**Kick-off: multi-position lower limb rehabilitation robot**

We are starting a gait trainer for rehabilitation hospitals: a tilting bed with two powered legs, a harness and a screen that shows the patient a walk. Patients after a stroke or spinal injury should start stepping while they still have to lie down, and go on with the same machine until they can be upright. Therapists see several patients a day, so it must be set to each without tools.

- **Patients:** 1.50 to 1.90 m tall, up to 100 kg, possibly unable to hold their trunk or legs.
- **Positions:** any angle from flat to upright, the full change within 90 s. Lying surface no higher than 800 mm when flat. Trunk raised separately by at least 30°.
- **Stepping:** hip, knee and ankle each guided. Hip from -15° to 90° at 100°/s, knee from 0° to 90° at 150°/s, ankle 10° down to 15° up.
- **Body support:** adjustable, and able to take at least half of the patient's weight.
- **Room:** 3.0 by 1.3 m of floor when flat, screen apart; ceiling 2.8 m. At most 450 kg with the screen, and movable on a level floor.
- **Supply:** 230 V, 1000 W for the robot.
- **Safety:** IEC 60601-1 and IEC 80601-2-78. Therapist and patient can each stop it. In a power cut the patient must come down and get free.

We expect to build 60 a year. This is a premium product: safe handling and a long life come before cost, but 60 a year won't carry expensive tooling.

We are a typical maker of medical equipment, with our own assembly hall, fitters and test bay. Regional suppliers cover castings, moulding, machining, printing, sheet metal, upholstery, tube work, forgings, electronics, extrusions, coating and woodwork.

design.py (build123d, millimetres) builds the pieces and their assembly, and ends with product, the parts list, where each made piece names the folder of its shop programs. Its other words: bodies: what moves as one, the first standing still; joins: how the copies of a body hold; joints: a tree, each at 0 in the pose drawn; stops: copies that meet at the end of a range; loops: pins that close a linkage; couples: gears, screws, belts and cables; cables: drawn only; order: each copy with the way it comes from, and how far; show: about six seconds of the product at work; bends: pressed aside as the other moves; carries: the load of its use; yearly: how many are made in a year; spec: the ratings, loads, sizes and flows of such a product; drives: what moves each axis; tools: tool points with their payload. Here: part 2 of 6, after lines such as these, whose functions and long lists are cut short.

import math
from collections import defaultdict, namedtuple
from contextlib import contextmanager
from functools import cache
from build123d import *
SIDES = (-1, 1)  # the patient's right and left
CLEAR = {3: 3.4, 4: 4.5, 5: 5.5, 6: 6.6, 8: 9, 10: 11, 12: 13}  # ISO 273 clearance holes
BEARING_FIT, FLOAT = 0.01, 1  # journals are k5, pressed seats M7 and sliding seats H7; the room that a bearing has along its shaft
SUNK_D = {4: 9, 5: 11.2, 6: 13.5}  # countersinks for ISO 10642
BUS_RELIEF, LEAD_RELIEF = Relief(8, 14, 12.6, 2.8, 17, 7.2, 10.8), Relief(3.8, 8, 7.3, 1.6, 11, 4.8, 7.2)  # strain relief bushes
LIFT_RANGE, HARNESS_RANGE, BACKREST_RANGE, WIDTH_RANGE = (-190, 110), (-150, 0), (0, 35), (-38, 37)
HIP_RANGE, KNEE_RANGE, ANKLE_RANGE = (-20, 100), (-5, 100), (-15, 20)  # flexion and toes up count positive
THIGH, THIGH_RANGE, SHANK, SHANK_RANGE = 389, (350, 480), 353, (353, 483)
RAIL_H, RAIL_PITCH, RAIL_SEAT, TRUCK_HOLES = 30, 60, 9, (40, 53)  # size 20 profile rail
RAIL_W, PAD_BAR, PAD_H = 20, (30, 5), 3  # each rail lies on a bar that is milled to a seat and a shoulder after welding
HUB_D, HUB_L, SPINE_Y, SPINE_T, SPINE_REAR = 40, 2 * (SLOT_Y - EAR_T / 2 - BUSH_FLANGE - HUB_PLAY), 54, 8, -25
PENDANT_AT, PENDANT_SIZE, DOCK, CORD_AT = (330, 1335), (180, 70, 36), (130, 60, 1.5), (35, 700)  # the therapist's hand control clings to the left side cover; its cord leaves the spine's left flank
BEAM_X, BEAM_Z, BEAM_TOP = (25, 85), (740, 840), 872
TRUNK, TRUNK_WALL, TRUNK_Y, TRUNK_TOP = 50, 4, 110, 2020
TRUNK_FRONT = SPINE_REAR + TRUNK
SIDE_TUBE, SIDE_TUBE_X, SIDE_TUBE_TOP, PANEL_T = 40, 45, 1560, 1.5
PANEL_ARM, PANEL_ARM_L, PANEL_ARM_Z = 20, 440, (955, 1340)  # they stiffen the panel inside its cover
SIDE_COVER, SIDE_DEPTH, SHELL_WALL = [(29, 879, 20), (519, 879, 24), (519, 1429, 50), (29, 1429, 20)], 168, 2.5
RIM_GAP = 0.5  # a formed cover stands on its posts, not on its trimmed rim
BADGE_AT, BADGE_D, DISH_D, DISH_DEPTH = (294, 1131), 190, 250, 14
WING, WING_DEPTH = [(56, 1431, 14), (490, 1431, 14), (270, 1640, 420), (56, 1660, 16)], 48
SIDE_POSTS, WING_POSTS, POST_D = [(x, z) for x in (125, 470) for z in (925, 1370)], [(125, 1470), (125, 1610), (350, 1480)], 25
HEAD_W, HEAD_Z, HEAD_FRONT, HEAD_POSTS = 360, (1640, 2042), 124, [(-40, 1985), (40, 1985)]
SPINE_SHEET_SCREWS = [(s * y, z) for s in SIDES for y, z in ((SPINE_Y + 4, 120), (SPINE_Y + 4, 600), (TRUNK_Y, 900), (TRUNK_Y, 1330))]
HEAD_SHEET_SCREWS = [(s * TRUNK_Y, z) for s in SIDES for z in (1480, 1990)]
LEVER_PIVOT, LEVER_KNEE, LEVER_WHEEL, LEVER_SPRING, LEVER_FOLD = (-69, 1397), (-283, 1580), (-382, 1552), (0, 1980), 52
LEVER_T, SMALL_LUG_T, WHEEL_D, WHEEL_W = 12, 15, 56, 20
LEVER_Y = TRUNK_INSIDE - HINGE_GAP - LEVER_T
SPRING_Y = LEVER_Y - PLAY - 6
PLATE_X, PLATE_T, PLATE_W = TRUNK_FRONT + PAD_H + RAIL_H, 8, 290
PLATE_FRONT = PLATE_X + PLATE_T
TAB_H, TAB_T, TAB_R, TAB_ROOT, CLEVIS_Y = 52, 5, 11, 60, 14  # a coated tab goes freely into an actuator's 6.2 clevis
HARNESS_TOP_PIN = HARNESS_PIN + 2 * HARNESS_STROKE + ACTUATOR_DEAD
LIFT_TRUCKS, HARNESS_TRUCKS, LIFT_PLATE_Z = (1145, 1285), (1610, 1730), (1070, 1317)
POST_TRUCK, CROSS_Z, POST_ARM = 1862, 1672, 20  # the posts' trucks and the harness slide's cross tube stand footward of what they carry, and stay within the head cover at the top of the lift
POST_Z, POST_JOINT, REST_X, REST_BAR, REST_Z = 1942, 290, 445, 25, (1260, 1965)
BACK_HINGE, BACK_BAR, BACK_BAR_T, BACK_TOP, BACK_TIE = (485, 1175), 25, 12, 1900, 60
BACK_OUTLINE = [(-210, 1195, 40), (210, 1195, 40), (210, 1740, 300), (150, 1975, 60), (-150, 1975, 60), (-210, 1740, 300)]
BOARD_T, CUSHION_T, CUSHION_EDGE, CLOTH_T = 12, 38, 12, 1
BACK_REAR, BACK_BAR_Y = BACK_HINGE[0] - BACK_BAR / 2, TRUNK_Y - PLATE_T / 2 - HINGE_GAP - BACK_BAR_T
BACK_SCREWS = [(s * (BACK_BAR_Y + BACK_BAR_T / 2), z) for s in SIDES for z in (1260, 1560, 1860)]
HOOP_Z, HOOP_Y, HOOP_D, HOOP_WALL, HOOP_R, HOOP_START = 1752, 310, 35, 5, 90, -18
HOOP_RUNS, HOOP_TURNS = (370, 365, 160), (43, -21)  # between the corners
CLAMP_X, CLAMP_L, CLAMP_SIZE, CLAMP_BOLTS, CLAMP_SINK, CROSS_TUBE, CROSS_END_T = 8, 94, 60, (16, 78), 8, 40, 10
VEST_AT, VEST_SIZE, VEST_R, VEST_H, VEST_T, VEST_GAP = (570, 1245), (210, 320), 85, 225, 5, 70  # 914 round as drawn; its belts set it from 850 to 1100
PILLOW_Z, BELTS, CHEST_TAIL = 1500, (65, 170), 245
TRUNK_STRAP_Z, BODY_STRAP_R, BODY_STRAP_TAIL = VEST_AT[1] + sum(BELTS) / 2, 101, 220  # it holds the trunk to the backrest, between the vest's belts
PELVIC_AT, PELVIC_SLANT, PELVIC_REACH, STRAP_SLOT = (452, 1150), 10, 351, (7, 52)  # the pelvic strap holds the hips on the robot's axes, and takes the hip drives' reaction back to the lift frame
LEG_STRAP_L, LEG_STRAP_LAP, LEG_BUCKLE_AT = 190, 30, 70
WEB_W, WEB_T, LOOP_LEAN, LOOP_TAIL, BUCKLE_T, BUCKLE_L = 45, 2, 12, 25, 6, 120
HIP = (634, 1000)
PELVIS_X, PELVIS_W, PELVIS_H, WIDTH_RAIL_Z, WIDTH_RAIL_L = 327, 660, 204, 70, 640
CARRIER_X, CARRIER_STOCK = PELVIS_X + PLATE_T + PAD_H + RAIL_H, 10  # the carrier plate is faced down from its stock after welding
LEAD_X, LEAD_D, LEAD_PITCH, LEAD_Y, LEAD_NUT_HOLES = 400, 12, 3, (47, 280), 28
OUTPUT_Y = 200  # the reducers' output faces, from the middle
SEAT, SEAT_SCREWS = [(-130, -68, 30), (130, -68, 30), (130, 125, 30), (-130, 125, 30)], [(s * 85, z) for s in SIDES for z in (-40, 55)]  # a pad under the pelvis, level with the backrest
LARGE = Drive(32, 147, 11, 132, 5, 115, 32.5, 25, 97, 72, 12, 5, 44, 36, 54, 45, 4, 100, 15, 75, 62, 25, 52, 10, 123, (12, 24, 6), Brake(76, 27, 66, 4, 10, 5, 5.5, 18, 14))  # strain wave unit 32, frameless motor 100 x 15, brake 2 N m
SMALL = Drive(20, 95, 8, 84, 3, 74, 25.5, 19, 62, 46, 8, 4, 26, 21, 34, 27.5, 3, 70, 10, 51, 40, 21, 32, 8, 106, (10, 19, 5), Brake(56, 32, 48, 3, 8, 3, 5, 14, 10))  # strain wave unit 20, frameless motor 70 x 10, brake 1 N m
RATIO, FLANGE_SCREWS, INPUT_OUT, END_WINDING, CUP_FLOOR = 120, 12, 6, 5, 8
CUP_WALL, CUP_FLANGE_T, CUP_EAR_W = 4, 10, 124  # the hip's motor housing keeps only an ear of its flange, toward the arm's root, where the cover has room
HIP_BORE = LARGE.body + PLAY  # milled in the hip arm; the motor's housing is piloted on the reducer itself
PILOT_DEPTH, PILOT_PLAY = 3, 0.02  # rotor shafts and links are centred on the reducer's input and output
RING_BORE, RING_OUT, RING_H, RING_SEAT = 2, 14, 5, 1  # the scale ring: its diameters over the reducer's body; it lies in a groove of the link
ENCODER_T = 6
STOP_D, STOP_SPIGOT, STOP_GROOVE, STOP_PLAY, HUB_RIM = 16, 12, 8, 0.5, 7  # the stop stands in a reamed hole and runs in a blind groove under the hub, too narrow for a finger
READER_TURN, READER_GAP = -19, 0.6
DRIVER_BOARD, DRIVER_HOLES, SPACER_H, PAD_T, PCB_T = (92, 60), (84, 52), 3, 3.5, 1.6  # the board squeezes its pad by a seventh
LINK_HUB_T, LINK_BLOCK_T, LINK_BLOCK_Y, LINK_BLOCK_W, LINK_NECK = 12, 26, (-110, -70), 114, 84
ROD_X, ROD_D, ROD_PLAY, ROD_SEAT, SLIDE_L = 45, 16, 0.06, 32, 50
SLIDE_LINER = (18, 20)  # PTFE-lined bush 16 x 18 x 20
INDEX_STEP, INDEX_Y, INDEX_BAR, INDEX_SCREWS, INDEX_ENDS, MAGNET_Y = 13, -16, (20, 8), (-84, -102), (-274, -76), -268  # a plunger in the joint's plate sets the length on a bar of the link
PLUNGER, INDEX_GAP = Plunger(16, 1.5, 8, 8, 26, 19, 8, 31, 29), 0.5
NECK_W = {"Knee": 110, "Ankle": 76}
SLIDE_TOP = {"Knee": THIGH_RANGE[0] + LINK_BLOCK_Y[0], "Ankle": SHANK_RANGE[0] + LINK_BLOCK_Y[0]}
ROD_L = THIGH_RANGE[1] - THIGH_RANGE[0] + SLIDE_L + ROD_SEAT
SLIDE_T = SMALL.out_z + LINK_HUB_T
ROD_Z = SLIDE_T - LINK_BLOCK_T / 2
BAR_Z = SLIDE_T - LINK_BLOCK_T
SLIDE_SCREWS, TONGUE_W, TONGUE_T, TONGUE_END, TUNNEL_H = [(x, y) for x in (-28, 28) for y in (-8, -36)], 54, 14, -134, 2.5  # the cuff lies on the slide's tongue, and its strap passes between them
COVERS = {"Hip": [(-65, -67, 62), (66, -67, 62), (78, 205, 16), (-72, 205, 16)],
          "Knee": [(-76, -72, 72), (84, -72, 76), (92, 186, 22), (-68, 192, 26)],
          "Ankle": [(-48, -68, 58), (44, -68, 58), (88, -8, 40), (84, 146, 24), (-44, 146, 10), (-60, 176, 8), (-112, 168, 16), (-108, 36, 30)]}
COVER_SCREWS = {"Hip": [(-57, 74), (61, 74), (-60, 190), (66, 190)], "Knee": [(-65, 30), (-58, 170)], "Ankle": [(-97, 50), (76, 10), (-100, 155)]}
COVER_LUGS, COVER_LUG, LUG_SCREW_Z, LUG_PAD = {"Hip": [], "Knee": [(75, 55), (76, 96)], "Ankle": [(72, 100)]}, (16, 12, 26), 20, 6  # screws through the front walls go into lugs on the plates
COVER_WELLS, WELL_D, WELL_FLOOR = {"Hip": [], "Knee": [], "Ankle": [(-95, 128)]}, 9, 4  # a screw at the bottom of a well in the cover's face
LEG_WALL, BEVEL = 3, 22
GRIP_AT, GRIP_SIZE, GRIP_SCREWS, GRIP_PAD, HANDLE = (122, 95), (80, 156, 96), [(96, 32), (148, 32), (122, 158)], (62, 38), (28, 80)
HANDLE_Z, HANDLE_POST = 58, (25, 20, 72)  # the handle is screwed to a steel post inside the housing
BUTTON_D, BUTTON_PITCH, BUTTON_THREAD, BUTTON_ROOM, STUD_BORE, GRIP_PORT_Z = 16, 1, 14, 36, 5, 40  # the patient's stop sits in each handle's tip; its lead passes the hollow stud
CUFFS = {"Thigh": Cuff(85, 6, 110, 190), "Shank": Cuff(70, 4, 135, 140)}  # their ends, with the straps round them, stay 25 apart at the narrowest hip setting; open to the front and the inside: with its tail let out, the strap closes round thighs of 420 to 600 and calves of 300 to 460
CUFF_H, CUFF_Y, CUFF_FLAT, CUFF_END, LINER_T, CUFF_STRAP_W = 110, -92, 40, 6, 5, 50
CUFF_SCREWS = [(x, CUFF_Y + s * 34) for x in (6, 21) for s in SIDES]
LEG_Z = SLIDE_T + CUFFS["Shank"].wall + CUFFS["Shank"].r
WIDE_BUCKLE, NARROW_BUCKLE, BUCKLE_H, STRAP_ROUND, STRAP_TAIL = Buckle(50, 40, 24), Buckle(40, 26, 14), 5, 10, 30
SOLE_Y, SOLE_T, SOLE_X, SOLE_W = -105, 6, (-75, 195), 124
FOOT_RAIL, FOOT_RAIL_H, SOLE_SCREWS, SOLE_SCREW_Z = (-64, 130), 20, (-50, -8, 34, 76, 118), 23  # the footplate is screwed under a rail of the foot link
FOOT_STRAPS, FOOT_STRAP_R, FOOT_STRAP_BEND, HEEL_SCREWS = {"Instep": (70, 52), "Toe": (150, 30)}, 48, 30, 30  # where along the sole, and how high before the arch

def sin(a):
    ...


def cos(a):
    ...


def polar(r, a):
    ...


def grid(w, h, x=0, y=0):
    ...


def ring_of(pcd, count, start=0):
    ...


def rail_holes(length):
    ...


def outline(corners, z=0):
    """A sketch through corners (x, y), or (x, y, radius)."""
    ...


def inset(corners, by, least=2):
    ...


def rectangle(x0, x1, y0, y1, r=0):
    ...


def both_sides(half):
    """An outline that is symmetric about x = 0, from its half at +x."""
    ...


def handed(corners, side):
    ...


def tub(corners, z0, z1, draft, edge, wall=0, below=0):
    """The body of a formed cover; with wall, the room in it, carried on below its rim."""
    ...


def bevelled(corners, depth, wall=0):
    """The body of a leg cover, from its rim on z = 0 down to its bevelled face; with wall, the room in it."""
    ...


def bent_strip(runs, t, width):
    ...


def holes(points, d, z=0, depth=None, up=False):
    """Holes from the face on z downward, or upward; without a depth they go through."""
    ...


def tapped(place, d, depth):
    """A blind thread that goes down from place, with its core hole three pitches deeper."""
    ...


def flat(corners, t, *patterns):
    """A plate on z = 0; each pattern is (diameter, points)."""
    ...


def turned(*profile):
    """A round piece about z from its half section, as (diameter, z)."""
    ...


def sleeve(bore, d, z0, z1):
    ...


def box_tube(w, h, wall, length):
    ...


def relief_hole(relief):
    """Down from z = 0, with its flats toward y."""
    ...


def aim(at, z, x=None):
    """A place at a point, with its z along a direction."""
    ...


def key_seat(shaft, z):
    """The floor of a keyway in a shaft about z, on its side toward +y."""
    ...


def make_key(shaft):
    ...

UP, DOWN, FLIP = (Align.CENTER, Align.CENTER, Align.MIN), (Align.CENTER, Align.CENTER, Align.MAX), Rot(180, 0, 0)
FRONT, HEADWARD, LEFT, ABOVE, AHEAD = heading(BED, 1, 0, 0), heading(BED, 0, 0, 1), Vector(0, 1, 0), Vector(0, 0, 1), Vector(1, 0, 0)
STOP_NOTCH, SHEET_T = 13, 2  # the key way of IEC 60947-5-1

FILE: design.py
def make_side_tube():
    return box_tube(SIDE_TUBE, SIDE_TUBE, 3, SIDE_TUBE_TOP - BEAM_Z[1])


def make_side_panel():
    with BuildPart() as panel:
        extrude(outline(SIDE_COVER), PANEL_T)
        extrude(outline(WING), PANEL_T)
        extrude(outline(rectangle(WING[0][0] + 15, WING[1][0] - 45, WING[0][1] - 10, WING[0][1] + 10)), PANEL_T)
        add(holes(SIDE_POSTS + WING_POSTS, CLEAR[5]), mode=Mode.SUBTRACT)
    return panel.part


def make_panel_arm():
    return box_tube(PANEL_ARM, PANEL_ARM, 2, PANEL_ARM_L)


def make_small_lug():
    with BuildPart() as lug:
        with BuildSketch():
            Circle(15)
            Rectangle(SPINE_REAR - LEVER_PIVOT[0], 30, align=(Align.MIN, Align.CENTER))
        extrude(amount=SMALL_LUG_T)
        Hole(4)
    return lug.part


def side_cover_body(side, wall=0, below=0):
    """Drawn from outside, with the dish of the badge."""
    x, y = -side * BADGE_AT[0], BADGE_AT[1]
    floor, lean = SIDE_DEPTH - DISH_DEPTH - wall, wall / 4
    with BuildPart() as body:
        add(tub(handed(SIDE_COVER, -side), RIM_GAP, SIDE_DEPTH, 3, 12, wall, below))
        with Locations((x, y, floor)):
            Cone(BADGE_D / 2 + 2 + lean, DISH_D / 2 + lean, DISH_DEPTH, align=UP, mode=Mode.SUBTRACT)
        fillet([e for e in body.edges().filter_by(GeomType.CIRCLE) if e.radius > DISH_D / 2 - 1], 20 - wall)
    return body.part


def shell(body, *sizes):
    with BuildPart() as cover:
        add(body(*sizes))
        add(body(*sizes, SHELL_WALL, 10), mode=Mode.SUBTRACT)
    return cover.part


def make_right_side_cover():
    return shell(side_cover_body, -1)


def make_left_side_cover():
    return shell(side_cover_body, 1)


def wing_body(side, wall=0, below=0):
    return tub(handed(WING, -side), RIM_GAP, WING_DEPTH, 3, 9, wall, below)


def make_right_wing():
    return shell(wing_body, -1)


def make_left_wing():
    return shell(wing_body, 1)


def make_badge():
    return sleeve(0, BADGE_D, 0, 2)


def make_pendant_dock():
    length, w, t = DOCK
    return flat(rectangle(-length / 2, length / 2, -w / 2, w / 2, 10), t)


def cover_post(length):
    with BuildPart() as post:
        Cylinder(POST_D / 2, length, align=UP)
        add(tapped(FLIP, 5, 16), mode=Mode.SUBTRACT)
    return post.part


def make_side_post():
    return cover_post(SIDE_DEPTH - SHELL_WALL)


def make_wing_post():
    return cover_post(WING_DEPTH - SHELL_WALL)


def make_head_post():
    return cover_post(HEAD_FRONT - SHELL_WALL - TRUNK_FRONT)


def head_body(wall=0, below=0):
    """Drawn from the front; the tool runs on past the cover's open end."""
    return tub(rectangle(-HEAD_W / 2, HEAD_W / 2, HEAD_Z[0] - 60, HEAD_Z[1], 36), SPINE_REAR + RIM_GAP, HEAD_FRONT, 3, 28, wall, below)


POST_SLOTS = [rectangle(s * TRUNK_Y - 12, s * TRUNK_Y + 12, HEAD_Z[0] - 20, POST_TRUCK + LIFT_RANGE[1] + 14, 11) for s in SIDES]  # open below, so that the cover slides off over the head end
NOTCH_END = CROSS_Z + CROSS_TUBE / 2 + LIFT_RANGE[1] + 6
HEAD_NOTCHES = [([rectangle(s * (HEAD_W / 2 - 4) - 19, s * (HEAD_W / 2 - 4) + 19, HEAD_Z[0] - 20, NOTCH_END + more, 11) for s in SIDES], front)
                for more, front in ((14, SPINE_REAR + 30), (0, PLATE_FRONT + CROSS_TUBE + 4))]  # longer at the rim


def make_head_cover():
    with BuildPart() as cover:
        add(shell(head_body))
        split(bisect_by=Plane.XZ.offset(-HEAD_Z[0]), keep=Keep.BOTTOM)
        for slot in POST_SLOTS:
            extrude(outline(slot, HEAD_FRONT - 10), 20, mode=Mode.SUBTRACT)
        for notches, front in HEAD_NOTCHES:  # the harness slide's cross tube runs here
            for notch in notches:
                extrude(outline(notch, SPINE_REAR - 1), front - SPINE_REAR + 1, mode=Mode.SUBTRACT)
    return cover.part


def make_spine_sheet():
    wide, narrow = TRUNK_Y + TRUNK / 2, SPINE_Y + SPINE_T
    return flat(both_sides([(narrow, 50, 6), (narrow, 700, 10), (wide, BEAM_Z[0], 10), (wide, LEVER_PIVOT[1] - 22, 6)]), SHEET_T, (CLEAR[4], SPINE_SHEET_SCREWS))


def make_head_sheet():
    """The landing springs pass through its slots, and their screws through the window between."""
    wide, top = TRUNK_Y + TRUNK / 2, LEVER_SPRING[1] + 16
    with BuildPart() as sheet:
        add(flat(both_sides([(wide, LEVER_PIVOT[1] + 22, 6), (wide, 1770, 10), (HEAD_W / 2, 1808, 10), (HEAD_W / 2, HEAD_Z[1], 36)]), SHEET_T, (CLEAR[4], HEAD_SHEET_SCREWS)))
        extrude(outline(both_sides([(SPRING_Y - 15, top - 32, 5), (SPRING_Y - 15, 1770, 10), (SPRING_Y + 15, 1770, 10), (SPRING_Y + 15, top, 10)])), SHEET_T, mode=Mode.SUBTRACT)
    return sheet.part


# ================================================================ landing leg
LEVER_TIE_AT = tuple((a + b) / 2 for a, b in zip(LEVER_PIVOT, LEVER_KNEE))


def make_landing_lever():
    with BuildPart() as lever:
        with BuildSketch():
            with BuildLine():
                Polyline(LEVER_PIVOT, LEVER_KNEE, LEVER_WHEEL)
                offset(amount=14)
            make_face()
        extrude(amount=LEVER_T, dir=(0, 0, 1))
        add(holes([LEVER_PIVOT], 10.1), mode=Mode.SUBTRACT)
        add(holes([LEVER_KNEE, LEVER_WHEEL], 8), mode=Mode.SUBTRACT)
    return lever.part


def make_lever_tie():
    return sleeve(14, 20, -LEVER_Y, LEVER_Y)


def make_landing_wheel():
    return turned((10.2, 0), (WHEEL_D - 8, 0), (WHEEL_D, 4), (WHEEL_D, WHEEL_W - 4), (WHEEL_D - 8, WHEEL_W), (30, WHEEL_W), (26, 11.8), (10.2, 11.8))


# ================================================================ lift, backrest and harness
def truck_holes(zs):
    return [p for z in zs for s in SIDES for p in grid(*TRUCK_HOLES[::-1], s * TRUNK_Y, z)]


def make_lift_plate():
    return flat(rectangle(-PLATE_W / 2, PLATE_W / 2, *LIFT_PLATE_Z, 8), PLATE_T, (CLEAR[6], truck_holes(LIFT_TRUCKS)))


def make_lift_cheek():
    low, high = HIP[1] - PELVIS_H / 2, HIP[1] + PELVIS_H / 2
    x, z = BACK_HINGE
    with BuildPart() as cheek:
        add(flat([(PLATE_FRONT, LIFT_PLATE_Z[0] + 6), (250, LIFT_PLATE_Z[0] + 6, 30), (285, low + 6, 10), (PELVIS_X, low + 6), (PELVIS_X, high + 10, 6), (x - 15, high + 10, 15), (x + 20, z - 24, 18), (x + 20, z + 14, 10), (REST_X + REST_BAR, z + 40),
                  (REST_X + REST_BAR, REST_Z[0]), (REST_X - 10, REST_Z[0]), (PLATE_FRONT, LIFT_PLATE_Z[1] - 6)], PLATE_T, (8, [BACK_HINGE])))
        extrude(outline([(100, 1115, 15), (430, 1195, 8), (430, 1225, 8), (100, 1265, 15)]), PLATE_T, mode=Mode.SUBTRACT)
        with BuildSketch(Location(PELVIC_AT, -PELVIC_SLANT)):
            RectangleRounded(*STRAP_SLOT, 1, align=(Align.MAX, Align.CENTER))
        extrude(amount=PLATE_T, mode=Mode.SUBTRACT)
    return cheek.part


def make_rest_bar():
    with BuildPart() as bar:
        add(box_tube(REST_BAR, REST_BAR, 2, REST_Z[1] - REST_Z[0]))
        for way, d in ((-1, CLEAR[8]), (1, 14)):  # the screw bears on the rear wall
            with Locations(aim((0, 0, POST_Z - REST_Z[0]), (way, 0, 0))):
                Cylinder(d / 2, REST_BAR, align=UP, mode=Mode.SUBTRACT)
    return bar.part


def make_post_foot():
    return flat(rectangle(-34, 34, -28, 28, 6), PLATE_T, (CLEAR[6], grid(*TRUCK_HOLES[::-1])))


POST_SEAT = HEAD_FRONT + 4 + POST_ARM


def make_post_arm():
    """It rises from the post's foot through the head cover's slot, and reaches along the cover to the post."""
    rear, low, high, end = POST_SEAT - POST_ARM, POST_TRUCK - 18, POST_TRUCK + 6, POST_Z + 17
    with BuildPart() as arm:
        add(flat([(PLATE_FRONT, low), (POST_SEAT, low, 12), (POST_SEAT, end, 2), (rear, end, 2), (rear, high, 3), (PLATE_FRONT, high)], POST_ARM))
        with Locations(aim((POST_SEAT, POST_Z, POST_ARM / 2), (1, 0, 0))):
            Cylinder(5, POST_ARM, align=DOWN, mode=Mode.SUBTRACT)
    return arm.part


def make_lower_post():
    length = POST_JOINT - POST_SEAT
    with BuildPart() as post:
        add(turned((0, 0), (32, 0), (34, 1), (34, length - 16), (38, length - 14), (38, length - 2), (34, length), (0, length)))
        for end in (FLIP, Pos(0, 0, length)):
            add(tapped(end, 10, 20), mode=Mode.SUBTRACT)
    return post.part


def make_upper_post():
    length = REST_X - POST_JOINT
    with BuildPart() as post:
        add(turned((0, 0), (27, 0), (28, 0.5), (28, 80), (34, 83), (34, length - 1), (32, length), (0, length)))
        add(tapped(FLIP, 10, 20), mode=Mode.SUBTRACT)
        add(tapped(Pos(0, 0, length), 8, 18), mode=Mode.SUBTRACT)
    return post.part


BACK_FACE = BACK_REAR + BACK_BAR


def make_backrest_bar():
    with BuildPart() as bar:
        add(flat(rectangle(BACK_REAR, BACK_FACE, BACK_HINGE[1] - 14, BACK_TOP, 8), BACK_BAR_T, (10.1, [BACK_HINGE])))
        extrude(outline(rectangle(BACK_FACE - TUNNEL_H, BACK_FACE, TRUNK_STRAP_Z - STRAP_SLOT[1] / 2, TRUNK_STRAP_Z + STRAP_SLOT[1] / 2)), BACK_BAR_T, mode=Mode.SUBTRACT)  # the trunk strap passes under the board
        for z in {z for _, z in BACK_SCREWS}:
            add(tapped(aim((BACK_FACE, z, BACK_BAR_T / 2), (1, 0, 0)), 5, 10), mode=Mode.SUBTRACT)
    return bar.part


def make_backrest_tie():
    return box_tube(BACK_BAR, BACK_TIE, 3, 2 * BACK_BAR_Y)


def make_backrest_board():
    return flat(BACK_OUTLINE, BOARD_T, (CLEAR[5], BACK_SCREWS))


def cushion_body(plan, grow=0, low=BOARD_T):
    with BuildPart() as body:
        extrude(outline(inset(plan, -grow), low), BOARD_T + CUSHION_T + grow - low)
        fillet(body.edges().group_by(Axis.Z)[-1], CUSHION_EDGE + grow)
    return body.part


def cloth_over(plan):
    with BuildPart() as cloth:
        add(cushion_body(plan, CLOTH_T, 0))
        add(cushion_body(plan, 0, -10), mode=Mode.SUBTRACT)
    return cloth.part


def make_backrest_cushion():
    return cushion_body(BACK_OUTLINE)


def make_backrest_cloth():
    return cloth_over(BACK_OUTLINE)


def make_seat_board():
    return flat(SEAT, BOARD_T, (CLEAR[4], SEAT_SCREWS))


def make_seat_cushion():
    return cushion_body(SEAT)


def make_seat_cloth():
    return cloth_over(SEAT)


def make_harness_plate():
    low, high = HARNESS_TRUCKS[0] - 30, HARNESS_TRUCKS[1] + 30
    half = [(30, low + 42, 8), (30, low, 6), (PLATE_W / 2, low, 8), (PLATE_W / 2, high, 8), (45, high, 10), (20, HARNESS_TOP_PIN + TAB_ROOT - TAB_R + 2, 6)]
    return flat(both_sides(half), PLATE_T, (CLEAR[6], truck_holes(HARNESS_TRUCKS)))


CROSS_END_Y = HOOP_Y - CLAMP_SIZE / 2 - CROSS_END_T


def make_harness_tube():
    return box_tube(CROSS_TUBE, CROSS_TUBE, 4, 2 * CROSS_END_Y)


def make_harness_end():
    rear, front, low = PLATE_FRONT - 6, PLATE_FRONT + CROSS_TUBE + 3, CROSS_Z - 24
    return flat([(CLAMP_X, HOOP_Z - 24, 6), (rear, low, 6), (front, low, 6), (front, HOOP_Z + 24, 6), (CLAMP_X, HOOP_Z + 24, 6)], CROSS_END_T, (10, [(CLAMP_X + x, HOOP_Z) for x in CLAMP_BOLTS]))


def make_frame_block():
    half = CLAMP_SIZE / 2
    with BuildPart() as block:
        add(flat(rectangle(-half, half, -half, half, 20), CLAMP_L, (HOOP_D + 0.4, [(0, 0)])))
        with Locations(*[aim((0, 0, z), (0, 1, 0)) for z in CLAMP_BOLTS]):
            Cylinder(CLEAR[10] / 2, 2 * CLAMP_SIZE, mode=Mode.SUBTRACT)
        with Locations(*[aim((0, half, z), (0, 1, 0)) for z in CLAMP_BOLTS]):  # the sunk heads pass the side tubes
            Cylinder(9, CLAMP_SINK, align=DOWN, mode=Mode.SUBTRACT)
    return block.part


def hoop_corners():
    x, z, slope, corners = HOOP_START, HOOP_Z, 0, [(HOOP_START, HOOP_Z)]
    for run, turn in zip(HOOP_RUNS, (*HOOP_TURNS, 0)):
        x, z, slope = x + run * cos(slope), z + run * sin(slope), slope + turn
        corners.append((x, z))
    return corners


def make_overhead_frame():
    side = hoop_corners()
    with BuildPart() as frame:
        with BuildLine() as path:
            FilletPolyline(*[(x, -HOOP_Y, z) for x, z in side], *[(x, HOOP_Y, z) for x, z in side[::-1]], radius=HOOP_R)
        with BuildSketch(Plane((HOOP_START, -HOOP_Y, HOOP_Z), z_dir=(1, 0, 0))):
            Circle(HOOP_D / 2)
            Circle(HOOP_D / 2 - HOOP_WALL, mode=Mode.SUBTRACT)
        sweep(path=path.line)
        with Locations(*[aim((CLAMP_X + x, s * HOOP_Y, HOOP_Z), (0, 1, 0)) for x in CLAMP_BOLTS for s in SIDES]):
            Cylinder(CLEAR[10] / 2, 2 * HOOP_D, mode=Mode.SUBTRACT)
    return frame.part


def make_frame_cap():
    bore = HOOP_D - 2 * HOOP_WALL - 0.1
    return turned((0, -18), (bore - 2, -18), (bore, -17), (bore, 0), (44, 0), (44, 7), (38, 10), (0, 10))


LOOP_KNEE = 10
LOOP_FLANK = (HOOP_D / 2 * cos(LOOP_LEAN) - BUCKLE_T / 2 - (LOOP_KNEE + WEB_T) * (1 - cos(LOOP_LEAN))) / sin(LOOP_LEAN)
LOOP_RUNS = (LOOP_TAIL, (-LOOP_LEAN, LOOP_KNEE), LOOP_FLANK, (180 + 2 * LOOP_LEAN, HOOP_D / 2), LOOP_FLANK, (-LOOP_LEAN, LOOP_KNEE), LOOP_TAIL)
LOOP_DROP = LOOP_TAIL + (LOOP_KNEE + WEB_T + HOOP_D / 2) * sin(LOOP_LEAN) + LOOP_FLANK * cos(LOOP_LEAN)
VEST_RUNS = ((VEST_SIZE[1] - VEST_GAP) / 2 - VEST_R, (90, VEST_R), VEST_SIZE[0] - 2 * VEST_R, (90, VEST_R), VEST_SIZE[1] - 2 * VEST_R, (90, VEST_R), VEST_SIZE[0] - 2 * VEST_R, (90, VEST_R), (VEST_SIZE[1] - VEST_GAP) / 2 - VEST_R)
STRAP_Y = VEST_SIZE[1] / 2 + VEST_T + WEB_T


def make_hanging_loop():
    return bent_strip(LOOP_RUNS, WEB_T, WEB_W)


def make_vest():
    return bent_strip(VEST_RUNS, VEST_T, VEST_H)


def make_shoulder_strap():
    (x, z), middle = hoop_corners()[-1], VEST_AT[0] + VEST_SIZE[0] / 2
    top, low = z - LOOP_DROP - BUCKLE_L + 2 * LOOP_TAIL + 8, VEST_AT[1] + BELTS[1] - WIDE_BUCKLE.web / 2
    return flat([(x - 20, top), (x + 20, top), (x + 20, top - 50, 150), (middle + 48, low + 150, 400), (middle + 20, low, 4), (middle - 20, low, 4), (middle + 6, low + 160, 400), (x - 20, top - 40, 110)], WEB_T)


LEG_STRAP_RUNS = (LEG_STRAP_L, (180, VEST_SIZE[0] / 2 + VEST_T), LEG_STRAP_L)


def make_leg_strap():
    return bent_strip(LEG_STRAP_RUNS, WEB_T, NARROW_BUCKLE.web)


def with_tail(runs, tail):
    """A strap's runs as far as its buckle, then round the buckle's bar, and back along itself as a tail to let out."""
    back = [(-180, BUCKLE_H / 2)]
    for run in runs[::-1]:
        bend = isinstance(run, tuple)
        r = run[1] + WEB_T + BUCKLE_H if bend else 0
        length = min(tail, math.radians(run[0]) * r if bend else run)
        if length > 0:
            back.append((-math.degrees(length / r), r) if bend else length)
        tail -= length
    return (*runs, *back, 2)


def strap_way(rounds, tail):
    """A strap that goes counter-clockwise about rounds, each a centre and a radius: its runs, and the seat of its buckle, between the first two, with x along the strap."""
    spans = [(b - a, rb - ra) for (a, ra), (b, rb) in zip(rounds, rounds[1:] + rounds[:1])]
    ways = [math.degrees(math.atan2(span.Y, span.X) - math.asin(more / span.length)) for span, more in spans]
    half, *lengths = [math.sqrt(span.length ** 2 - more ** 2) / (1 if k else 2) for k, (span, more) in enumerate(spans)]
    runs, (centre, r) = [half - WIDE_BUCKLE.window / 4], rounds[0]
    for k, length in zip([*range(1, len(rounds)), 0], [*lengths, half - WIDE_BUCKLE.window / 2 + 0.5]):
        runs += [((ways[k] - ways[k - 1]) % 360, rounds[k][1]), length]
    return with_tail(runs, tail), Location(centre + Vector(*polar(r + WEB_T, ways[0] - 90)) + Vector(*polar(half, ways[0])), (0, 0, 1), ways[0])


def chest_belt_runs():
    """From the buckle right round the vest."""
    side, front, window, corner = VEST_SIZE[0] - 2 * VEST_R, VEST_SIZE[1] / 2 - VEST_R, WIDE_BUCKLE.window, (90, VEST_R + VEST_T)
    return with_tail((front - window / 4, corner, side, corner, 2 * front, corner, side, corner, front - window / 2 + 0.5), CHEST_TAIL)


def body_strap_way(left_rounds):
    """From the rounds (x, y, radius) on the left side, front to rear."""
    return strap_way([(Vector(x, s * y), r) for s in (1, -1) for x, y, r in left_rounds[::s]], BODY_STRAP_TAIL)


def trunk_strap_way():
    """Round the backrest and over the vest, between its belts."""
    edge, face = BACK_OUTLINE[1][0] + CLOTH_T, BACK_FACE + BOARD_T + CUSHION_T - CUSHION_EDGE
    return body_strap_way([(VEST_AT[0] + VEST_SIZE[0] - VEST_R, VEST_SIZE[1] / 2 - VEST_R, BODY_STRAP_R), (face, edge - CLOTH_T - CUSHION_EDGE, CUSHION_EDGE + CLOTH_T + WEB_T), (BACK_FACE + WEB_T, edge, WEB_T)])


def pelvic_strap_way():
    """From the slots in the lift cheeks round the pelvis, above the hips."""
    return body_strap_way([(PELVIC_REACH - BODY_STRAP_R, VEST_SIZE[1] / 2 - VEST_R, BODY_STRAP_R), (STRAP_ROUND, TRUNK_Y + PLATE_T / 2, STRAP_ROUND)])


def make_trunk_strap():
    return bent_strip(trunk_strap_way()[0], WEB_T, WIDE_BUCKLE.web)


def make_pelvic_strap():
    return bent_strip(pelvic_strap_way()[0], WEB_T, WIDE_BUCKLE.web)


def make_chest_belt():
    return bent_strip(chest_belt_runs(), WEB_T, WIDE_BUCKLE.web)


# ================================================================ pelvis
WIDTH_MOTOR_SCREWS, PELVIS_COVER_SCREWS, PELVIS_COVER = grid(56, 44), [(-120, 36), (120, 36), (-120, -36), (120, -36)], (276, BACK_FACE - PELVIS_X - PLATE_T)
WIDTH_PORT = (70, -40)
LEAD_COUPLING_L, LEAD_END, LEAD_SETS = 30, 8, (7, 23)
ARM_ROOT = HIP[0] - CARRIER_X - PLATE_T
CARRIER_Y = OUTPUT_Y + LARGE.out_z + LARGE.plate / 2
WIDTH_STOPS, STOP_SLEEVE_L = [(s * (CARRIER_Y + end + math.copysign(30.5, end)), WIDTH_RAIL_Z - 28) for s in SIDES for end in WIDTH_RANGE], 25  # screws on sleeves that the trucks' flanges meet
CARRIER_HOLES = [p for s in SIDES for p in grid(*TRUCK_HOLES, 0, s * WIDTH_RAIL_Z)]


def make_pelvis_plate():
    return flat(rectangle(-PELVIS_W / 2, PELVIS_W / 2, -PELVIS_H / 2, PELVIS_H / 2, 12), PLATE_T, (5, [(y, s * WIDTH_RAIL_Z) for s in SIDES for y in rail_holes(WIDTH_RAIL_L)] + WIDTH_MOTOR_SCREWS),
                (CLEAR[4], PELVIS_COVER_SCREWS), (6, WIDTH_STOPS), (60, [(s * y, 0) for s in SIDES for y in (200, 275)]), (20, [WIDTH_PORT]))

def make_pelvis_cover():
    w, depth = PELVIS_COVER
    plan = rectangle(-w / 2, w / 2, -PELVIS_H / 2, PELVIS_H / 2, 24)
    with BuildPart() as cover:
        add(tub(plan, 0, depth, 3, 20))
        add(tub(plan, 0, depth, 3, 20, LEG_WALL, 5), mode=Mode.SUBTRACT)
        for x, y in PELVIS_COVER_SCREWS:
            with Locations((x + math.copysign(4, x), y, 0)):
                Box(22, 12, 20, align=UP)
        add(holes(PELVIS_COVER_SCREWS, 3.3, 0, 15, up=True), mode=Mode.SUBTRACT)
        add(holes(SEAT_SCREWS, 14, depth, 18))
        add(holes(SEAT_SCREWS, 3.3, depth, 15), mode=Mode.SUBTRACT)
        with Locations(*[(0, s * WIDTH_RAIL_Z, 0) for s in SIDES]):
            Box(w + 10, RAIL_W + 3, PAD_H + 19, align=UP, mode=Mode.SUBTRACT)  # over the rails and their pads
            Box(w + 10, PAD_BAR[0] + 6, PAD_BAR[1] + 1, align=UP, mode=Mode.SUBTRACT)
        Box(w + 10, LEAD_D + 4, LEAD_X - PELVIS_X - PLATE_T + 8, align=UP, mode=Mode.SUBTRACT)  # over the lead screws
    return cover.part


def make_lead_coupling():
    """A sleeve with a set screw on each shaft."""
    d, bore, length = 20, LEAD_END, LEAD_COUPLING_L
    with BuildPart() as coupling:
        add(turned((bore + 1, 0), (d - 1, 0), (d, 0.5), (d, length - 0.5), (d - 1, length), (bore + 1, length), (bore, length - 0.5), (bore, 0.5)))
        with Locations(*[aim((0, 0, z), (1, 0, 0)) for z in LEAD_SETS]):
            Cylinder(2.5, d, align=UP, mode=Mode.SUBTRACT)
    return coupling.part


def make_carrier_plate():
    return flat(rectangle(-32, 32, -WIDTH_RAIL_Z - 35, WIDTH_RAIL_Z + 35, 6), PLATE_T, (CLEAR[6], CARRIER_HOLES))


# ================================================================ leg joints: z toward the patient from the reducer's seat, y toward the link before
def stop_r(drive):
    return drive.flange / 2 + 1.5 + STOP_D / 2


def reader_holes(drive):
    return [polar(drive.flange / 2 + r, 90 + READER_TURN) for r in (6, 13)]


def reader_port(drive):
    return (44 if drive is LARGE else 40, round(drive.flange / 2 + 7))


def brake_holes(brake):
    return ring_of(brake.pcd, 3, 90)


def brake_key(drive):
    return key_seat(drive.brake.bore, stations(drive)[-1] - drive.brake.flange - drive.brake.hub_l / 2)


def stations(drive):
    """Outward along the axis: input face, the stator's two ends, floor of the housing, its outer face."""
    face = -drive.depth - INPUT_OUT
    stack = face - 7
    floor = stack - drive.stack - END_WINDING - 8
    return face, stack, stack - drive.stack, floor, floor - CUP_FLOOR


def cover_depth(drive):
    return -stations(drive)[-1] + drive.brake.length + ENCODER_T + 6 + LEG_WALL - drive.plate


def port_screws(port):
    (x, y), (i, j) = port
    return [(x - i * PORT_FOOT[0] / 2 + j * k * 7, y - j * PORT_FOOT[0] / 2 + i * k * 7) for k in SIDES]


def flange_holes(drive):
    """Those whose screws go on into the motor's housing, and those whose screws end in the plate."""
    ring = ring_of(drive.pcd, FLANGE_SCREWS, 15)
    return (ring[1:5], ring[5:] + ring[:1]) if drive is LARGE else (ring, [])


def joint_holes(drive, kind):
    """What each plate that carries a joint has. The right one is the left one turned over."""
    through, tapped_in = flange_holes(drive)
    return ((HIP_BORE if drive is LARGE else drive.body, [(0, 0)]), (CLEAR[drive.screw], through), *([(drive.screw, tapped_in)] if tapped_in else []), (STOP_SPIGOT, [(0, stop_r(drive))]), (3, reader_holes(drive) + grid(*DRIVER_HOLES, 0, drive.driver_y)),
            (CLEAR[4], COVER_SCREWS[kind] + COVER_LUGS[kind] + [spot for port in CABLE_PORTS[kind] for spot in port_screws(port)]), (10.5, [reader_port(drive)]),
            *((4, [spot]) for spot in COVER_WELLS[kind]))


def make_hip_arm():
    x, y = GRIP_AT
    with BuildPart() as arm:
        extrude(outline(COVERS["Hip"]), LARGE.plate)
        Cylinder(math.ceil(LARGE.flange / 2), LARGE.plate, align=UP)
        extrude(outline(rectangle(-62, 62, 150, ARM_ROOT)), LARGE.plate)
        extrude(outline(rectangle(50, x + GRIP_SIZE[0] / 2, y - GRIP_SIZE[1] / 2, y + GRIP_SIZE[1] / 2, 10)), LARGE.plate)
        lead = HIP[0] - LEAD_X
        for d, points in (*joint_holes(LARGE, "Hip"), (CLEAR[4], GRIP_SCREWS), (18.5, [(0, lead)]), (4, [(s * LEAD_NUT_HOLES / 2, lead) for s in SIDES])):
            add(holes(points, d), mode=Mode.SUBTRACT)
    return arm.part


def joint_plate(kind):
    top = SLIDE_TOP[kind]
    with BuildPart() as plate:
        extrude(outline(COVERS[kind]), SMALL.plate)
        extrude(outline(rectangle(-NECK_W[kind] / 2, NECK_W[kind] / 2, 100, top, 6)), SMALL.plate)
        for d, points in (*joint_holes(SMALL, kind), (CLEAR[6], [(x, top + y) for x, y in SLIDE_SCREWS]), (PLUNGER.d, [(0, top + INDEX_Y)])):
            add(holes(points, d), mode=Mode.SUBTRACT)
    return plate.part


def make_knee_plate():
    return joint_plate("Knee")


def make_ankle_plate():
    return joint_plate("Ankle")


CABLE_PORTS = {"Hip": [((-70.5, 152), (-1, 0)), ((-69.5, 112), (-1, 0))], "Knee": [((-32, 190), (0, 1)), ((-71, 95), (-1, 0))], "Ankle": [((-77, 171), (0, 1))]}  # in and out
PORT_Z, BUS_D, PORT_WALL = -45, BUS_RELIEF.cord, BUS_RELIEF.wall
PORT_W, PORT_FOOT, PORT_PLAY = 26, (18, 18), 0.3  # the bush sits in a piece on the plate, so that the cover goes on over the plugged cable
PLUGS = {"bus": (28, 22), "motor": (0, -22), "brake": (-22, -23), "motor encoder": (18, -25), "output encoder": (31, -25), "torque": (27.5, 10), "length": (-13, -23)}  # on the driver board; the bus has a plug on each side


def port_place(port, side=1):
    """At the rim of a cover, with z outward and x toward the cover's face."""
    (x, y), (i, j) = port
    return aim((side * x, y, 0), (side * i, j, 0), (0, 0, -1))


def port_outline(grow=0):
    half = PORT_W / 2 + grow
    return [(-grow, -half), (half - PORT_Z, -half, half - 1), (half - PORT_Z, half, half - 1), (-grow, half)]


def make_cable_port():
    depth, high = PORT_FOOT
    with BuildPart() as port:
        extrude(outline(port_outline(), -PORT_WALL), PORT_WALL)
        extrude(outline(rectangle(0, high, -PORT_W / 2, PORT_W / 2), -depth), depth)
        add(Pos(-PORT_Z, 0, 0) * relief_hole(BUS_RELIEF), mode=Mode.SUBTRACT)
        with Locations(*[aim((0, k * 7, -depth / 2), (-1, 0, 0)) for k in SIDES]):
            Hole(1.65, 14)
    return port.part


def make_cover_lug():
    """Stands on z = 0, with its face toward +x."""
    with BuildPart() as lug:
        Box(*COVER_LUG, align=UP)
        with Locations(FLIP, aim((COVER_LUG[0] / 2, 0, LUG_SCREW_Z), AHEAD)):
            Hole(1.65, 14)
    return lug.part


def lug_seat(spot, side=1):
    """Under the head of a screw in a cover's front wall."""
    return aim((side * (spot[0] + COVER_LUG[0] / 2 + LUG_PAD), spot[1], -LUG_SCREW_Z), (side, 0, 0))


def joint_cover(kind, drive):
    """The left one; its rim lies on z = 0."""
    depth = cover_depth(drive)
    with BuildPart() as cover:
        add(body := bevelled(COVERS[kind], depth))
        add(bevelled(COVERS[kind], depth, LEG_WALL), mode=Mode.SUBTRACT)
        for spot in COVER_WELLS[kind]:
            add(holes([spot], WELL_D + 2 * LEG_WALL) & body)
            add(holes([spot], WELL_D, -WELL_FLOOR, depth), mode=Mode.SUBTRACT)
            add(holes([spot], CLEAR[4]), mode=Mode.SUBTRACT)
        add(holes(COVER_SCREWS[kind], 18, 0, 18))
        add(holes(COVER_SCREWS[kind], 3.3, 0, 14), mode=Mode.SUBTRACT)
        for spot in COVER_LUGS[kind]:
            with Locations(lug_seat(spot)):
                Cylinder(6, LUG_PAD, align=DOWN)
                Hole(CLEAR[4] / 2, LUG_PAD)
        for port in CABLE_PORTS[kind]:
            extrude(Plane(port_place(port)) * outline(port_outline(PORT_PLAY), -14), 20, mode=Mode.SUBTRACT)
        if kind == "Ankle":  # the hollow in its face
            with BuildSketch(Plane.XY.offset(-depth)):
                SlotArc(Edge.make_three_point_arc((-8, 34), (-6, 2), (22, -14)), 44)
            extrude(amount=1.2, dir=(0, 0, 1), mode=Mode.SUBTRACT)
    return cover.part


def mirrored(left):
    with BuildPart() as right:
        add(left.mirror(Plane.YZ))
    return right.part


@cache
def make_left_hip_cover():
    return joint_cover("Hip", LARGE)


@cache
def make_left_thigh_cover():
    return joint_cover("Knee", SMALL)


@cache
def make_left_ankle_cover():
    return joint_cover("Ankle", SMALL)


def make_right_hip_cover():
    return mirrored(make_left_hip_cover())


def make_right_thigh_cover():
    return mirrored(make_left_thigh_cover())


def make_right_ankle_cover():
    return mirrored(make_left_ankle_cover())


def housing_blank(drive):
    """As it leaves the lathe."""
    _, _, shoulder, floor, end = stations(drive)
    top, outer, room, pilot, foot = -drive.plate, drive.motor + 2 * CUP_WALL, drive.motor - 3, -drive.depth - 1.5, -drive.plate - CUP_FLANGE_T
    (_, seat, width), neck = drive.bearing, drive.body + 2 * CUP_WALL
    rise = [(outer, pilot - CUP_WALL), (neck, pilot - CUP_WALL), (neck, foot)] if drive.body > outer else [(outer, foot)]
    return turned((seat - 2, end), (outer - 2, end), (outer, end + 1), *rise, (drive.flange - 1, foot), (drive.flange, foot + 0.5), (drive.flange, top), (drive.body + 1, top), (drive.body, top - 0.5), (drive.body, pilot),
                  (drive.motor + 1, pilot), (drive.motor, pilot - 0.5), (drive.motor, shoulder), (room, shoulder), (room, floor), (seat + 0.6, floor), (seat - BEARING_FIT, floor - 0.3), (seat - BEARING_FIT, floor - width), (seat - 2, floor - width))


def housing_ear():
    with BuildSketch() as ear:
        Circle(CUP_EAR_W / 2)
        Rectangle(CUP_EAR_W, LARGE.flange, align=(Align.CENTER, Align.MIN))
    return ear.sketch


def motor_housing(drive):
    _, _, _, floor, end = stations(drive)
    with BuildPart() as housing:
        add(housing_blank(drive))
        if drive is LARGE:
            extrude(housing_ear(), end - 1, mode=Mode.INTERSECT)
        add(holes(flange_holes(drive)[0], drive.screw), mode=Mode.SUBTRACT)
        add(holes(brake_holes(drive.brake), drive.brake.screw), mode=Mode.SUBTRACT)
        with Locations(aim((0, 0, floor + 4.5), (0, 1, 0))):
            Cylinder(3.5, drive.flange, align=UP, mode=Mode.SUBTRACT)  # the motor's leads
    return housing.part


def rotor_shaft(drive):
    """The recess in its face is the pilot: it fits over the rim of the reducer's input flange."""
    face, stack, _, floor, end = stations(drive)
    collar, tip, journal, tail, shoulder = drive.rotor + 4, end - drive.brake.length + 4, drive.bearing[0] + BEARING_FIT, drive.brake.bore - 0.02, floor + FLOAT / 2
    mouth, back, neck = face + PILOT_DEPTH, face - drive.grip, drive.bearing[0] + 2.5
    with BuildPart() as shaft:
        add(turned((0, face), (drive.in_d, face), (drive.in_d, mouth - 0.3), (drive.in_d + 0.6, mouth), (collar, mouth), (collar, stack + 2), (drive.rotor - 0.04, stack + 2), (drive.rotor - 0.04, back + 0.5), (drive.rotor - 1, back), (neck, back),
                   (neck, shoulder), (journal, shoulder), (journal, floor - drive.bearing[2] - 1), (tail, floor - drive.bearing[2] - 2), (tail, tip + 0.5), (tail - 1, tip), (0, tip)))
        add(holes(ring_of(drive.in_pcd, 6), CLEAR[drive.in_screw]), mode=Mode.SUBTRACT)
        add(brake_key(drive) * make_key(drive.brake.bore), mode=Mode.SUBTRACT)
    return shaft.part


def make_hip_housing():
    return motor_housing(LARGE)


def make_joint_housing():
    return motor_housing(SMALL)


def make_hip_rotor_shaft():
    return rotor_shaft(LARGE)


def make_joint_rotor_shaft():
    return rotor_shaft(SMALL)


def stop_post(drive):
    """Its spigot locates it in the plate, and only its nose reaches into the link."""
    shoulder, nose, tip, spigot, foot = drive.out_z - STOP_PLAY, STOP_GROOVE - STOP_PLAY, drive.out_z + STOP_GROOVE - 1, STOP_SPIGOT - PILOT_PLAY, 1 - drive.plate
    with BuildPart() as post:
        add(turned((0, foot), (spigot - 0.8, foot), (spigot, foot + 0.4), (spigot, 0), (STOP_D, 0), (STOP_D, shoulder), (nose, shoulder), (nose, tip - 0.5), (nose - 1, tip), (0, tip)))
        add(tapped(Pos(0, 0, foot) * FLIP, 8, 2 * drive.plate), mode=Mode.SUBTRACT)
    return post.part


def make_hip_stop_post():
    return stop_post(LARGE)


def make_stop_post():
    return stop_post(SMALL)


LINK_TURNS = {"Hip": (HIP_RANGE[0] - 90, HIP_RANGE[1] - 90), "Knee": (-KNEE_RANGE[1], -KNEE_RANGE[0]), "Ankle": ANKLE_RANGE}


def stop_groove(drive, kind, width=STOP_GROOVE):
    """The way of the stop post under the hub, with half a degree to spare at each end."""
    low, high = LINK_TURNS[kind]
    with BuildSketch(Plane.XY.offset(drive.out_z)) as groove:
        SlotArc(Edge.make_three_point_arc(*(polar(stop_r(drive), 90 - a) for a in (low - 0.5, (low + high) / 2, high + 0.5))), width)
    return groove.sketch


def ring_groove(drive):
    return drive.body, drive.body + RING_OUT + 2 * PILOT_PLAY


def hub_link(drive, kind, end, necked=True):
    """A hub on the reducer's output, joined to a thick block with the corners end."""
    inner, top = drive.out_z + LINK_HUB_T, max(c[1] for c in end)
    with BuildPart() as link:
        with BuildSketch(Plane.XY.offset(drive.out_z)) as plan:
            if drive is LARGE:  # full size only over the stop's way
                Circle(ring_groove(drive)[1] / 2 + HUB_RIM)
                add(Pos(0, 0, -drive.out_z) * stop_groove(drive, kind, 2 * HUB_RIM))
            else:
                Circle(stop_r(drive) + HUB_RIM)
            add(outline(end))
            if necked:
                add(outline(rectangle(-LINK_NECK / 2, LINK_NECK / 2, top - 1, 0)))
                fillet([v for v in plan.vertices() if abs(abs(v.X) - LINK_NECK / 2) < 0.01], 7)
            else:
                make_hull()
        extrude(amount=LINK_HUB_T)
        extrude(outline(end, inner - LINK_BLOCK_T), LINK_BLOCK_T - LINK_HUB_T)
        add(holes([(0, 0)], drive.flange + 4, drive.out_z, drive.out_z), mode=Mode.SUBTRACT)
        add(holes([(0, 0)], drive.pilot, drive.out_z, PILOT_DEPTH, up=True), mode=Mode.SUBTRACT)
        add(sleeve(*ring_groove(drive), drive.out_z, drive.out_z + RING_SEAT), mode=Mode.SUBTRACT)
        extrude(stop_groove(drive, kind), STOP_GROOVE, dir=(0, 0, 1), mode=Mode.SUBTRACT)
        with Locations((0, 0, inner)):
            with PolarLocations(drive.out_pcd / 2, drive.out_n):
                CounterBoreHole(CLEAR[drive.out_screw] / 2, drive.out_screw, drive.out_screw + 0.5)
    return link.part


def leg_link(drive, kind):
    """The left one; its block holds the two guide rods and the index bar. The shank link's neck lets the thigh's rods pass when the knee bends."""
    inner, (y0, y1), half, (bar_w, bar_t) = drive.out_z + LINK_HUB_T, LINK_BLOCK_Y, LINK_BLOCK_W / 2, INDEX_BAR
    with BuildPart() as link:
        add(hub_link(drive, kind, rectangle(-half, half, y0, y1, 7), kind == "Knee"))
        with Locations(*[aim((s * ROD_X, y0, inner - LINK_BLOCK_T / 2), (0, -1, 0)) for s in SIDES]):
            Hole(ROD_D / 2, ROD_SEAT + 1)
        add(holes(ROD_SETS, 5, inner, LINK_BLOCK_T / 2), mode=Mode.SUBTRACT)
        extrude(outline(rectangle(-bar_w / 2 - 0.1, bar_w / 2 + 0.1, y0, y1), inner - LINK_BLOCK_T), bar_t, mode=Mode.SUBTRACT)
        for y in INDEX_SCREWS:
            add(tapped(Pos(0, y, inner - LINK_BLOCK_T + bar_t) * FLIP, 5, 11), mode=Mode.SUBTRACT)
    return link.part


ROD_SETS = [(s * ROD_X, LINK_BLOCK_Y[0] + 18) for s in SIDES]


@cache
def make_left_thigh_link():
    return leg_link(LARGE, "Hip")


@cache
def make_left_shank_link():
    return leg_link(SMALL, "Knee")


def make_right_thigh_link():
    return mirrored(make_left_thigh_link())


def make_right_shank_link():
    return mirrored(make_left_shank_link())


def make_guide_rod():
    d = ROD_D - ROD_PLAY
    with BuildPart() as rod:
        add(turned((0, 0), (d - 0.8, 0), (d, 0.4), (d, ROD_L - 0.4), (d - 0.8, ROD_L), (0, ROD_L)))
        add(tapped(Pos(0, 0, ROD_L), 6, 14), mode=Mode.SUBTRACT)
    return rod.part


INDEX_HOLES = [(0, LINK_BLOCK_Y[0] + INDEX_Y - out) for out in range(0, THIGH_RANGE[1] - THIGH_RANGE[0] + 1, INDEX_STEP)]


def make_index_bar():
    w, t = INDEX_BAR
    with BuildPart() as bar:
        add(flat(rectangle(-w / 2, w / 2, *INDEX_ENDS), t, (PLUNGER.pin + 0.1, INDEX_HOLES)))
        add(holes([(0, MAGNET_Y)], 6.1, 0, 3, up=True), mode=Mode.SUBTRACT)
        with Locations(*[Pos(0, y, 0) * FLIP for y in INDEX_SCREWS]):
            CounterSinkHole(CLEAR[5] / 2, SUNK_D[5] / 2, t, 90)
    return bar.part


def make_slide_block():
    """Its upper end lies on y = 0."""
    half, tongue, channel, floor = LINK_BLOCK_W / 2, TONGUE_W / 2, INDEX_BAR[0] / 2 + 0.5, SLIDE_T - TONGUE_T
    with BuildPart() as block:
        extrude(outline(both_sides([(half, 0, 3), (half, -SLIDE_L, 3), (tongue, -SLIDE_L, 6.5), (tongue, TONGUE_END, 4)])), SLIDE_T)
        extrude(outline(rectangle(-half, half, TONGUE_END, -SLIDE_L)), floor, mode=Mode.SUBTRACT)
        extrude(outline(rectangle(-channel, channel, -SLIDE_L, 0)), floor, mode=Mode.SUBTRACT)
        extrude(outline(rectangle(-half, half, CUFF_Y - CUFF_STRAP_W / 2 - 1, CUFF_Y + CUFF_STRAP_W / 2 + 1), SLIDE_T - TUNNEL_H), TUNNEL_H, mode=Mode.SUBTRACT)
        with Locations(*[aim((s * ROD_X, 0, ROD_Z), (0, 1, 0)) for s in SIDES]):
            Hole(SLIDE_LINER[0] / 2)
        for x, y in SLIDE_SCREWS:
            add(tapped(Pos(x, y, 0) * FLIP, 6, 14), mode=Mode.SUBTRACT)
        add(holes(CUFF_SCREWS + handed(CUFF_SCREWS, -1), 5), mode=Mode.SUBTRACT)
    return block.part


def cuff_runs(which):
    cuff = CUFFS[which]
    return (CUFF_FLAT, (cuff.wrap, cuff.r), CUFF_END)


CUFF_HOLES = [(CUFF_FLAT - x, y - CUFF_Y + CUFF_H / 2) for x, y in CUFF_SCREWS]


def cuff_shell(which):
    """From its flat at the leg's side round the back of the leg. The right one is the left one upside down."""
    wall = CUFFS[which].wall
    with BuildPart() as shell:
        add(bent_strip(cuff_runs(which), wall, CUFF_H))
        with Locations(*[aim((x, wall, z), (0, 1, 0)) for x, z in CUFF_HOLES]):
            CounterSinkHole(CLEAR[5] / 2, SUNK_D[5] / 2, wall, 90)
    return shell.part


def make_thigh_cuff():
    return cuff_shell("Thigh")


def make_shank_cuff():
    return cuff_shell("Shank")


def liner_runs(which):
    """Liner and strap are drawn round a large leg; on a patient with narrow hips they are pulled in, and the shells clear each other."""
    return (2, (350, CUFFS[which].r - LINER_T), 2)


def make_thigh_liner():
    return bent_strip(liner_runs("Thigh"), LINER_T, CUFF_H)


def make_shank_liner():
    return bent_strip(liner_runs("Shank"), LINER_T, CUFF_H)


def through_buckle(buckle, to_middle):
    """A strap's last runs: up to its buckle, out through the window, and on as a tail to pull or let out."""
    return to_middle - buckle.window / 2 + 2, (-110, 3), STRAP_TAIL


def cuff_strap_way(which):
    """Right round shell and liner, in the shell's frame."""
    r, wall, wrap, tail = CUFFS[which]
    centre = Vector(CUFF_FLAT, r + wall)
    end = centre + Vector(*polar(r + wall - STRAP_ROUND, wrap - 90)) + Vector(*polar(CUFF_END, wrap))
    return strap_way([(centre, r), (Vector(0, STRAP_ROUND), STRAP_ROUND), (centre, r + wall), (end, STRAP_ROUND)], tail)


def make_thigh_strap():
    return bent_strip(cuff_strap_way("Thigh")[0], WEB_T, CUFF_STRAP_W)


def make_shank_strap():
    return bent_strip(cuff_strap_way("Shank")[0], WEB_T, CUFF_STRAP_W)


FOOT_STRAP_W, SOLE_TOP = NARROW_BUCKLE.web, SOLE_Y + SOLE_T
STRAP_SLOTS = [rectangle(x - FOOT_STRAP_W / 2 - 1, x + FOOT_STRAP_W / 2 + 1, y - 3, y + 3) for x, _ in FOOT_STRAPS.values() for y in (-FOOT_STRAP_R - 3, FOOT_STRAP_R + 3)]
HEEL_HOLES = [(SOLE_X[0] + 35, s * HEEL_SCREWS / 2) for s in SIDES]


@cache
def make_left_foot_link():
    with BuildPart() as link:
        add(hub_link(SMALL, "Ankle", rectangle(*FOOT_RAIL, SOLE_TOP, SOLE_TOP + FOOT_RAIL_H, 4)))
        for x in SOLE_SCREWS:
            add(tapped(aim((x, SOLE_TOP, SOLE_SCREW_Z), (0, -1, 0)), 6, 13), mode=Mode.SUBTRACT)
    return link.part


def make_right_foot_link():
    return mirrored(make_left_foot_link())


def sole_screws(side):
    return [(x, side * (LEG_Z - SOLE_SCREW_Z)) for x in SOLE_SCREWS]


def footplate(side):
    """Seen from above: x along the foot, with the leg over y = 0."""
    (heel, toe), half, edge = SOLE_X, SOLE_W / 2, LEG_Z - BAR_Z
    corners = [(heel, -half, 30), (toe, -half, 20), (toe, half, 20), (FOOT_RAIL[1] + 6, edge, 20), (heel, edge, 10)]
    with BuildPart() as plate:
        add(flat([(x, side * y, r) for x, y, r in corners], SOLE_T, (5, HEEL_HOLES)))
        for slot in STRAP_SLOTS:
            extrude(outline(slot), SOLE_T, mode=Mode.SUBTRACT)
        with Locations(*[Pos(x, y, 0) * FLIP for x, y in sole_screws(side)]):
            CounterSinkHole(CLEAR[6] / 2, SUNK_D[6] / 2, SOLE_T, 90)
    return plate.part


def make_left_footplate():
    return footplate(1)


def make_right_footplate():
    return footplate(-1)


def make_tread():
    return flat(rectangle(SOLE_X[0] + 52, SOLE_X[1] - 4, 1 - FOOT_STRAP_R, FOOT_STRAP_R - 1, 12), 3)


def make_heel_cup():
    """Stands on z = 0, open to +x."""
    plan = lambda by: [(SOLE_X[0] + 3 + by, -50 + by, 46 - by), (-10 + by, -50 + by), (-10 + by, 50 - by), (SOLE_X[0] + 3 + by, 50 - by, 46 - by)]
    with BuildPart() as cup:
        extrude(outline(plan(0)), 62)
        extrude(outline(plan(3), 3), 62, mode=Mode.SUBTRACT)
        with Locations((SOLE_X[0] + 51, 0, 0)):
            Box(60, 95, 10, align=(Align.MIN, Align.CENTER, Align.CENTER), mode=Mode.SUBTRACT)
        with Locations(Location((-10, 0, 62), (0, 35, 0))):
            Box(200, 120, 44, mode=Mode.SUBTRACT)
        add(holes(HEEL_HOLES, CLEAR[5]), mode=Mode.SUBTRACT)
    return cup.part


def foot_strap_runs(which):
    """From the buckle down through one slot, under the plate, up through the other, over the foot, and out through the buckle again."""
    leg, below, arch = FOOT_STRAPS[which][1] + SOLE_T, (90, WEB_T), (90, FOOT_STRAP_BEND)
    above = NARROW_BUCKLE.length / 2
    return (leg - above - NARROW_BUCKLE.window / 4, below, 2 * (FOOT_STRAP_R - WEB_T), below, leg, arch, 2 * (FOOT_STRAP_R - FOOT_STRAP_BEND), arch, *through_buckle(NARROW_BUCKLE, above))


def make_instep_strap():
    return bent_strip(foot_strap_runs("Instep"), WEB_T, FOOT_STRAP_W)


def make_toe_strap():
    return bent_strip(foot_strap_runs("Toe"), WEB_T, FOOT_STRAP_W)


HANDLE_SEAT, GRIP_PORT = aim((0, LEG_WALL + 0.5 - GRIP_SIZE[1] / 2, HANDLE_Z), -LEFT), aim((0, GRIP_SIZE[1] / 2, GRIP_PORT_Z), LEFT)
HANDLE_TIP = HANDLE[1] + 4


def make_grip_housing():
    w, length, depth = GRIP_SIZE
    plan = rectangle(-w / 2, w / 2, -length / 2, length / 2, 10)
    screws = [(x - GRIP_AT[0], y - GRIP_AT[1]) for x, y in GRIP_SCREWS]
    with BuildPart() as housing:
        add(tub(plan, 0, depth, 0, 8))
        add(tub(plan, 0, depth, 0, 8, LEG_WALL, 5), mode=Mode.SUBTRACT)
        for x, y in screws:
            with Locations((x, y + math.copysign(3, y), 0)):
                Box(14, 22, 20, align=UP)
        add(holes(screws, 3.3, 0, 14, up=True), mode=Mode.SUBTRACT)
        with Locations(HANDLE_SEAT):
            Cylinder(HANDLE[0] / 2 + 0.4, 2 * LEG_WALL, align=UP, mode=Mode.SUBTRACT)
        add(GRIP_PORT * relief_hole(LEAD_RELIEF), mode=Mode.SUBTRACT)
        add(GRIP_PORT * sleeve(0, LEAD_RELIEF.hole + 5, -LEG_WALL, -LEAD_RELIEF.wall), mode=Mode.SUBTRACT)
    return housing.part


def make_grip_pad():
    return sleeve(0, GRIP_PAD[0], 0, 10)


def make_handle_post():
    w, t, high = HANDLE_POST
    with BuildPart() as post:
        Box(w, t, high, align=UP)
        with Locations(aim((0, 0, HANDLE_Z), LEFT)):
            Hole(5)
    return post.part


def handle_blank():
    """As it leaves the lathe."""
    d, length = HANDLE
    with BuildPart() as handle:
        add(turned((0, 0), (d, 0), (d, length), (d - 8, HANDLE_TIP), (0, HANDLE_TIP)))
        add(tapped(FLIP, 10, 20), mode=Mode.SUBTRACT)
    return handle.part


def make_handle():
    with BuildPart() as handle:
        add(handle_blank())
        for d, depth in ((BUTTON_D, BUTTON_THREAD + 4), (BUTTON_D - BUTTON_PITCH, BUTTON_ROOM), (STUD_BORE + 2, None)):
            add(holes([(0, 0)], d, HANDLE_TIP, depth), mode=Mode.SUBTRACT)
        with Locations((0, 0, HANDLE_TIP - BUTTON_ROOM)):
            Cone(0, (BUTTON_D - BUTTON_PITCH) / 2, 0.3 * (BUTTON_D - BUTTON_PITCH), align=DOWN, mode=Mode.SUBTRACT)  # the drill's point
    return handle.part
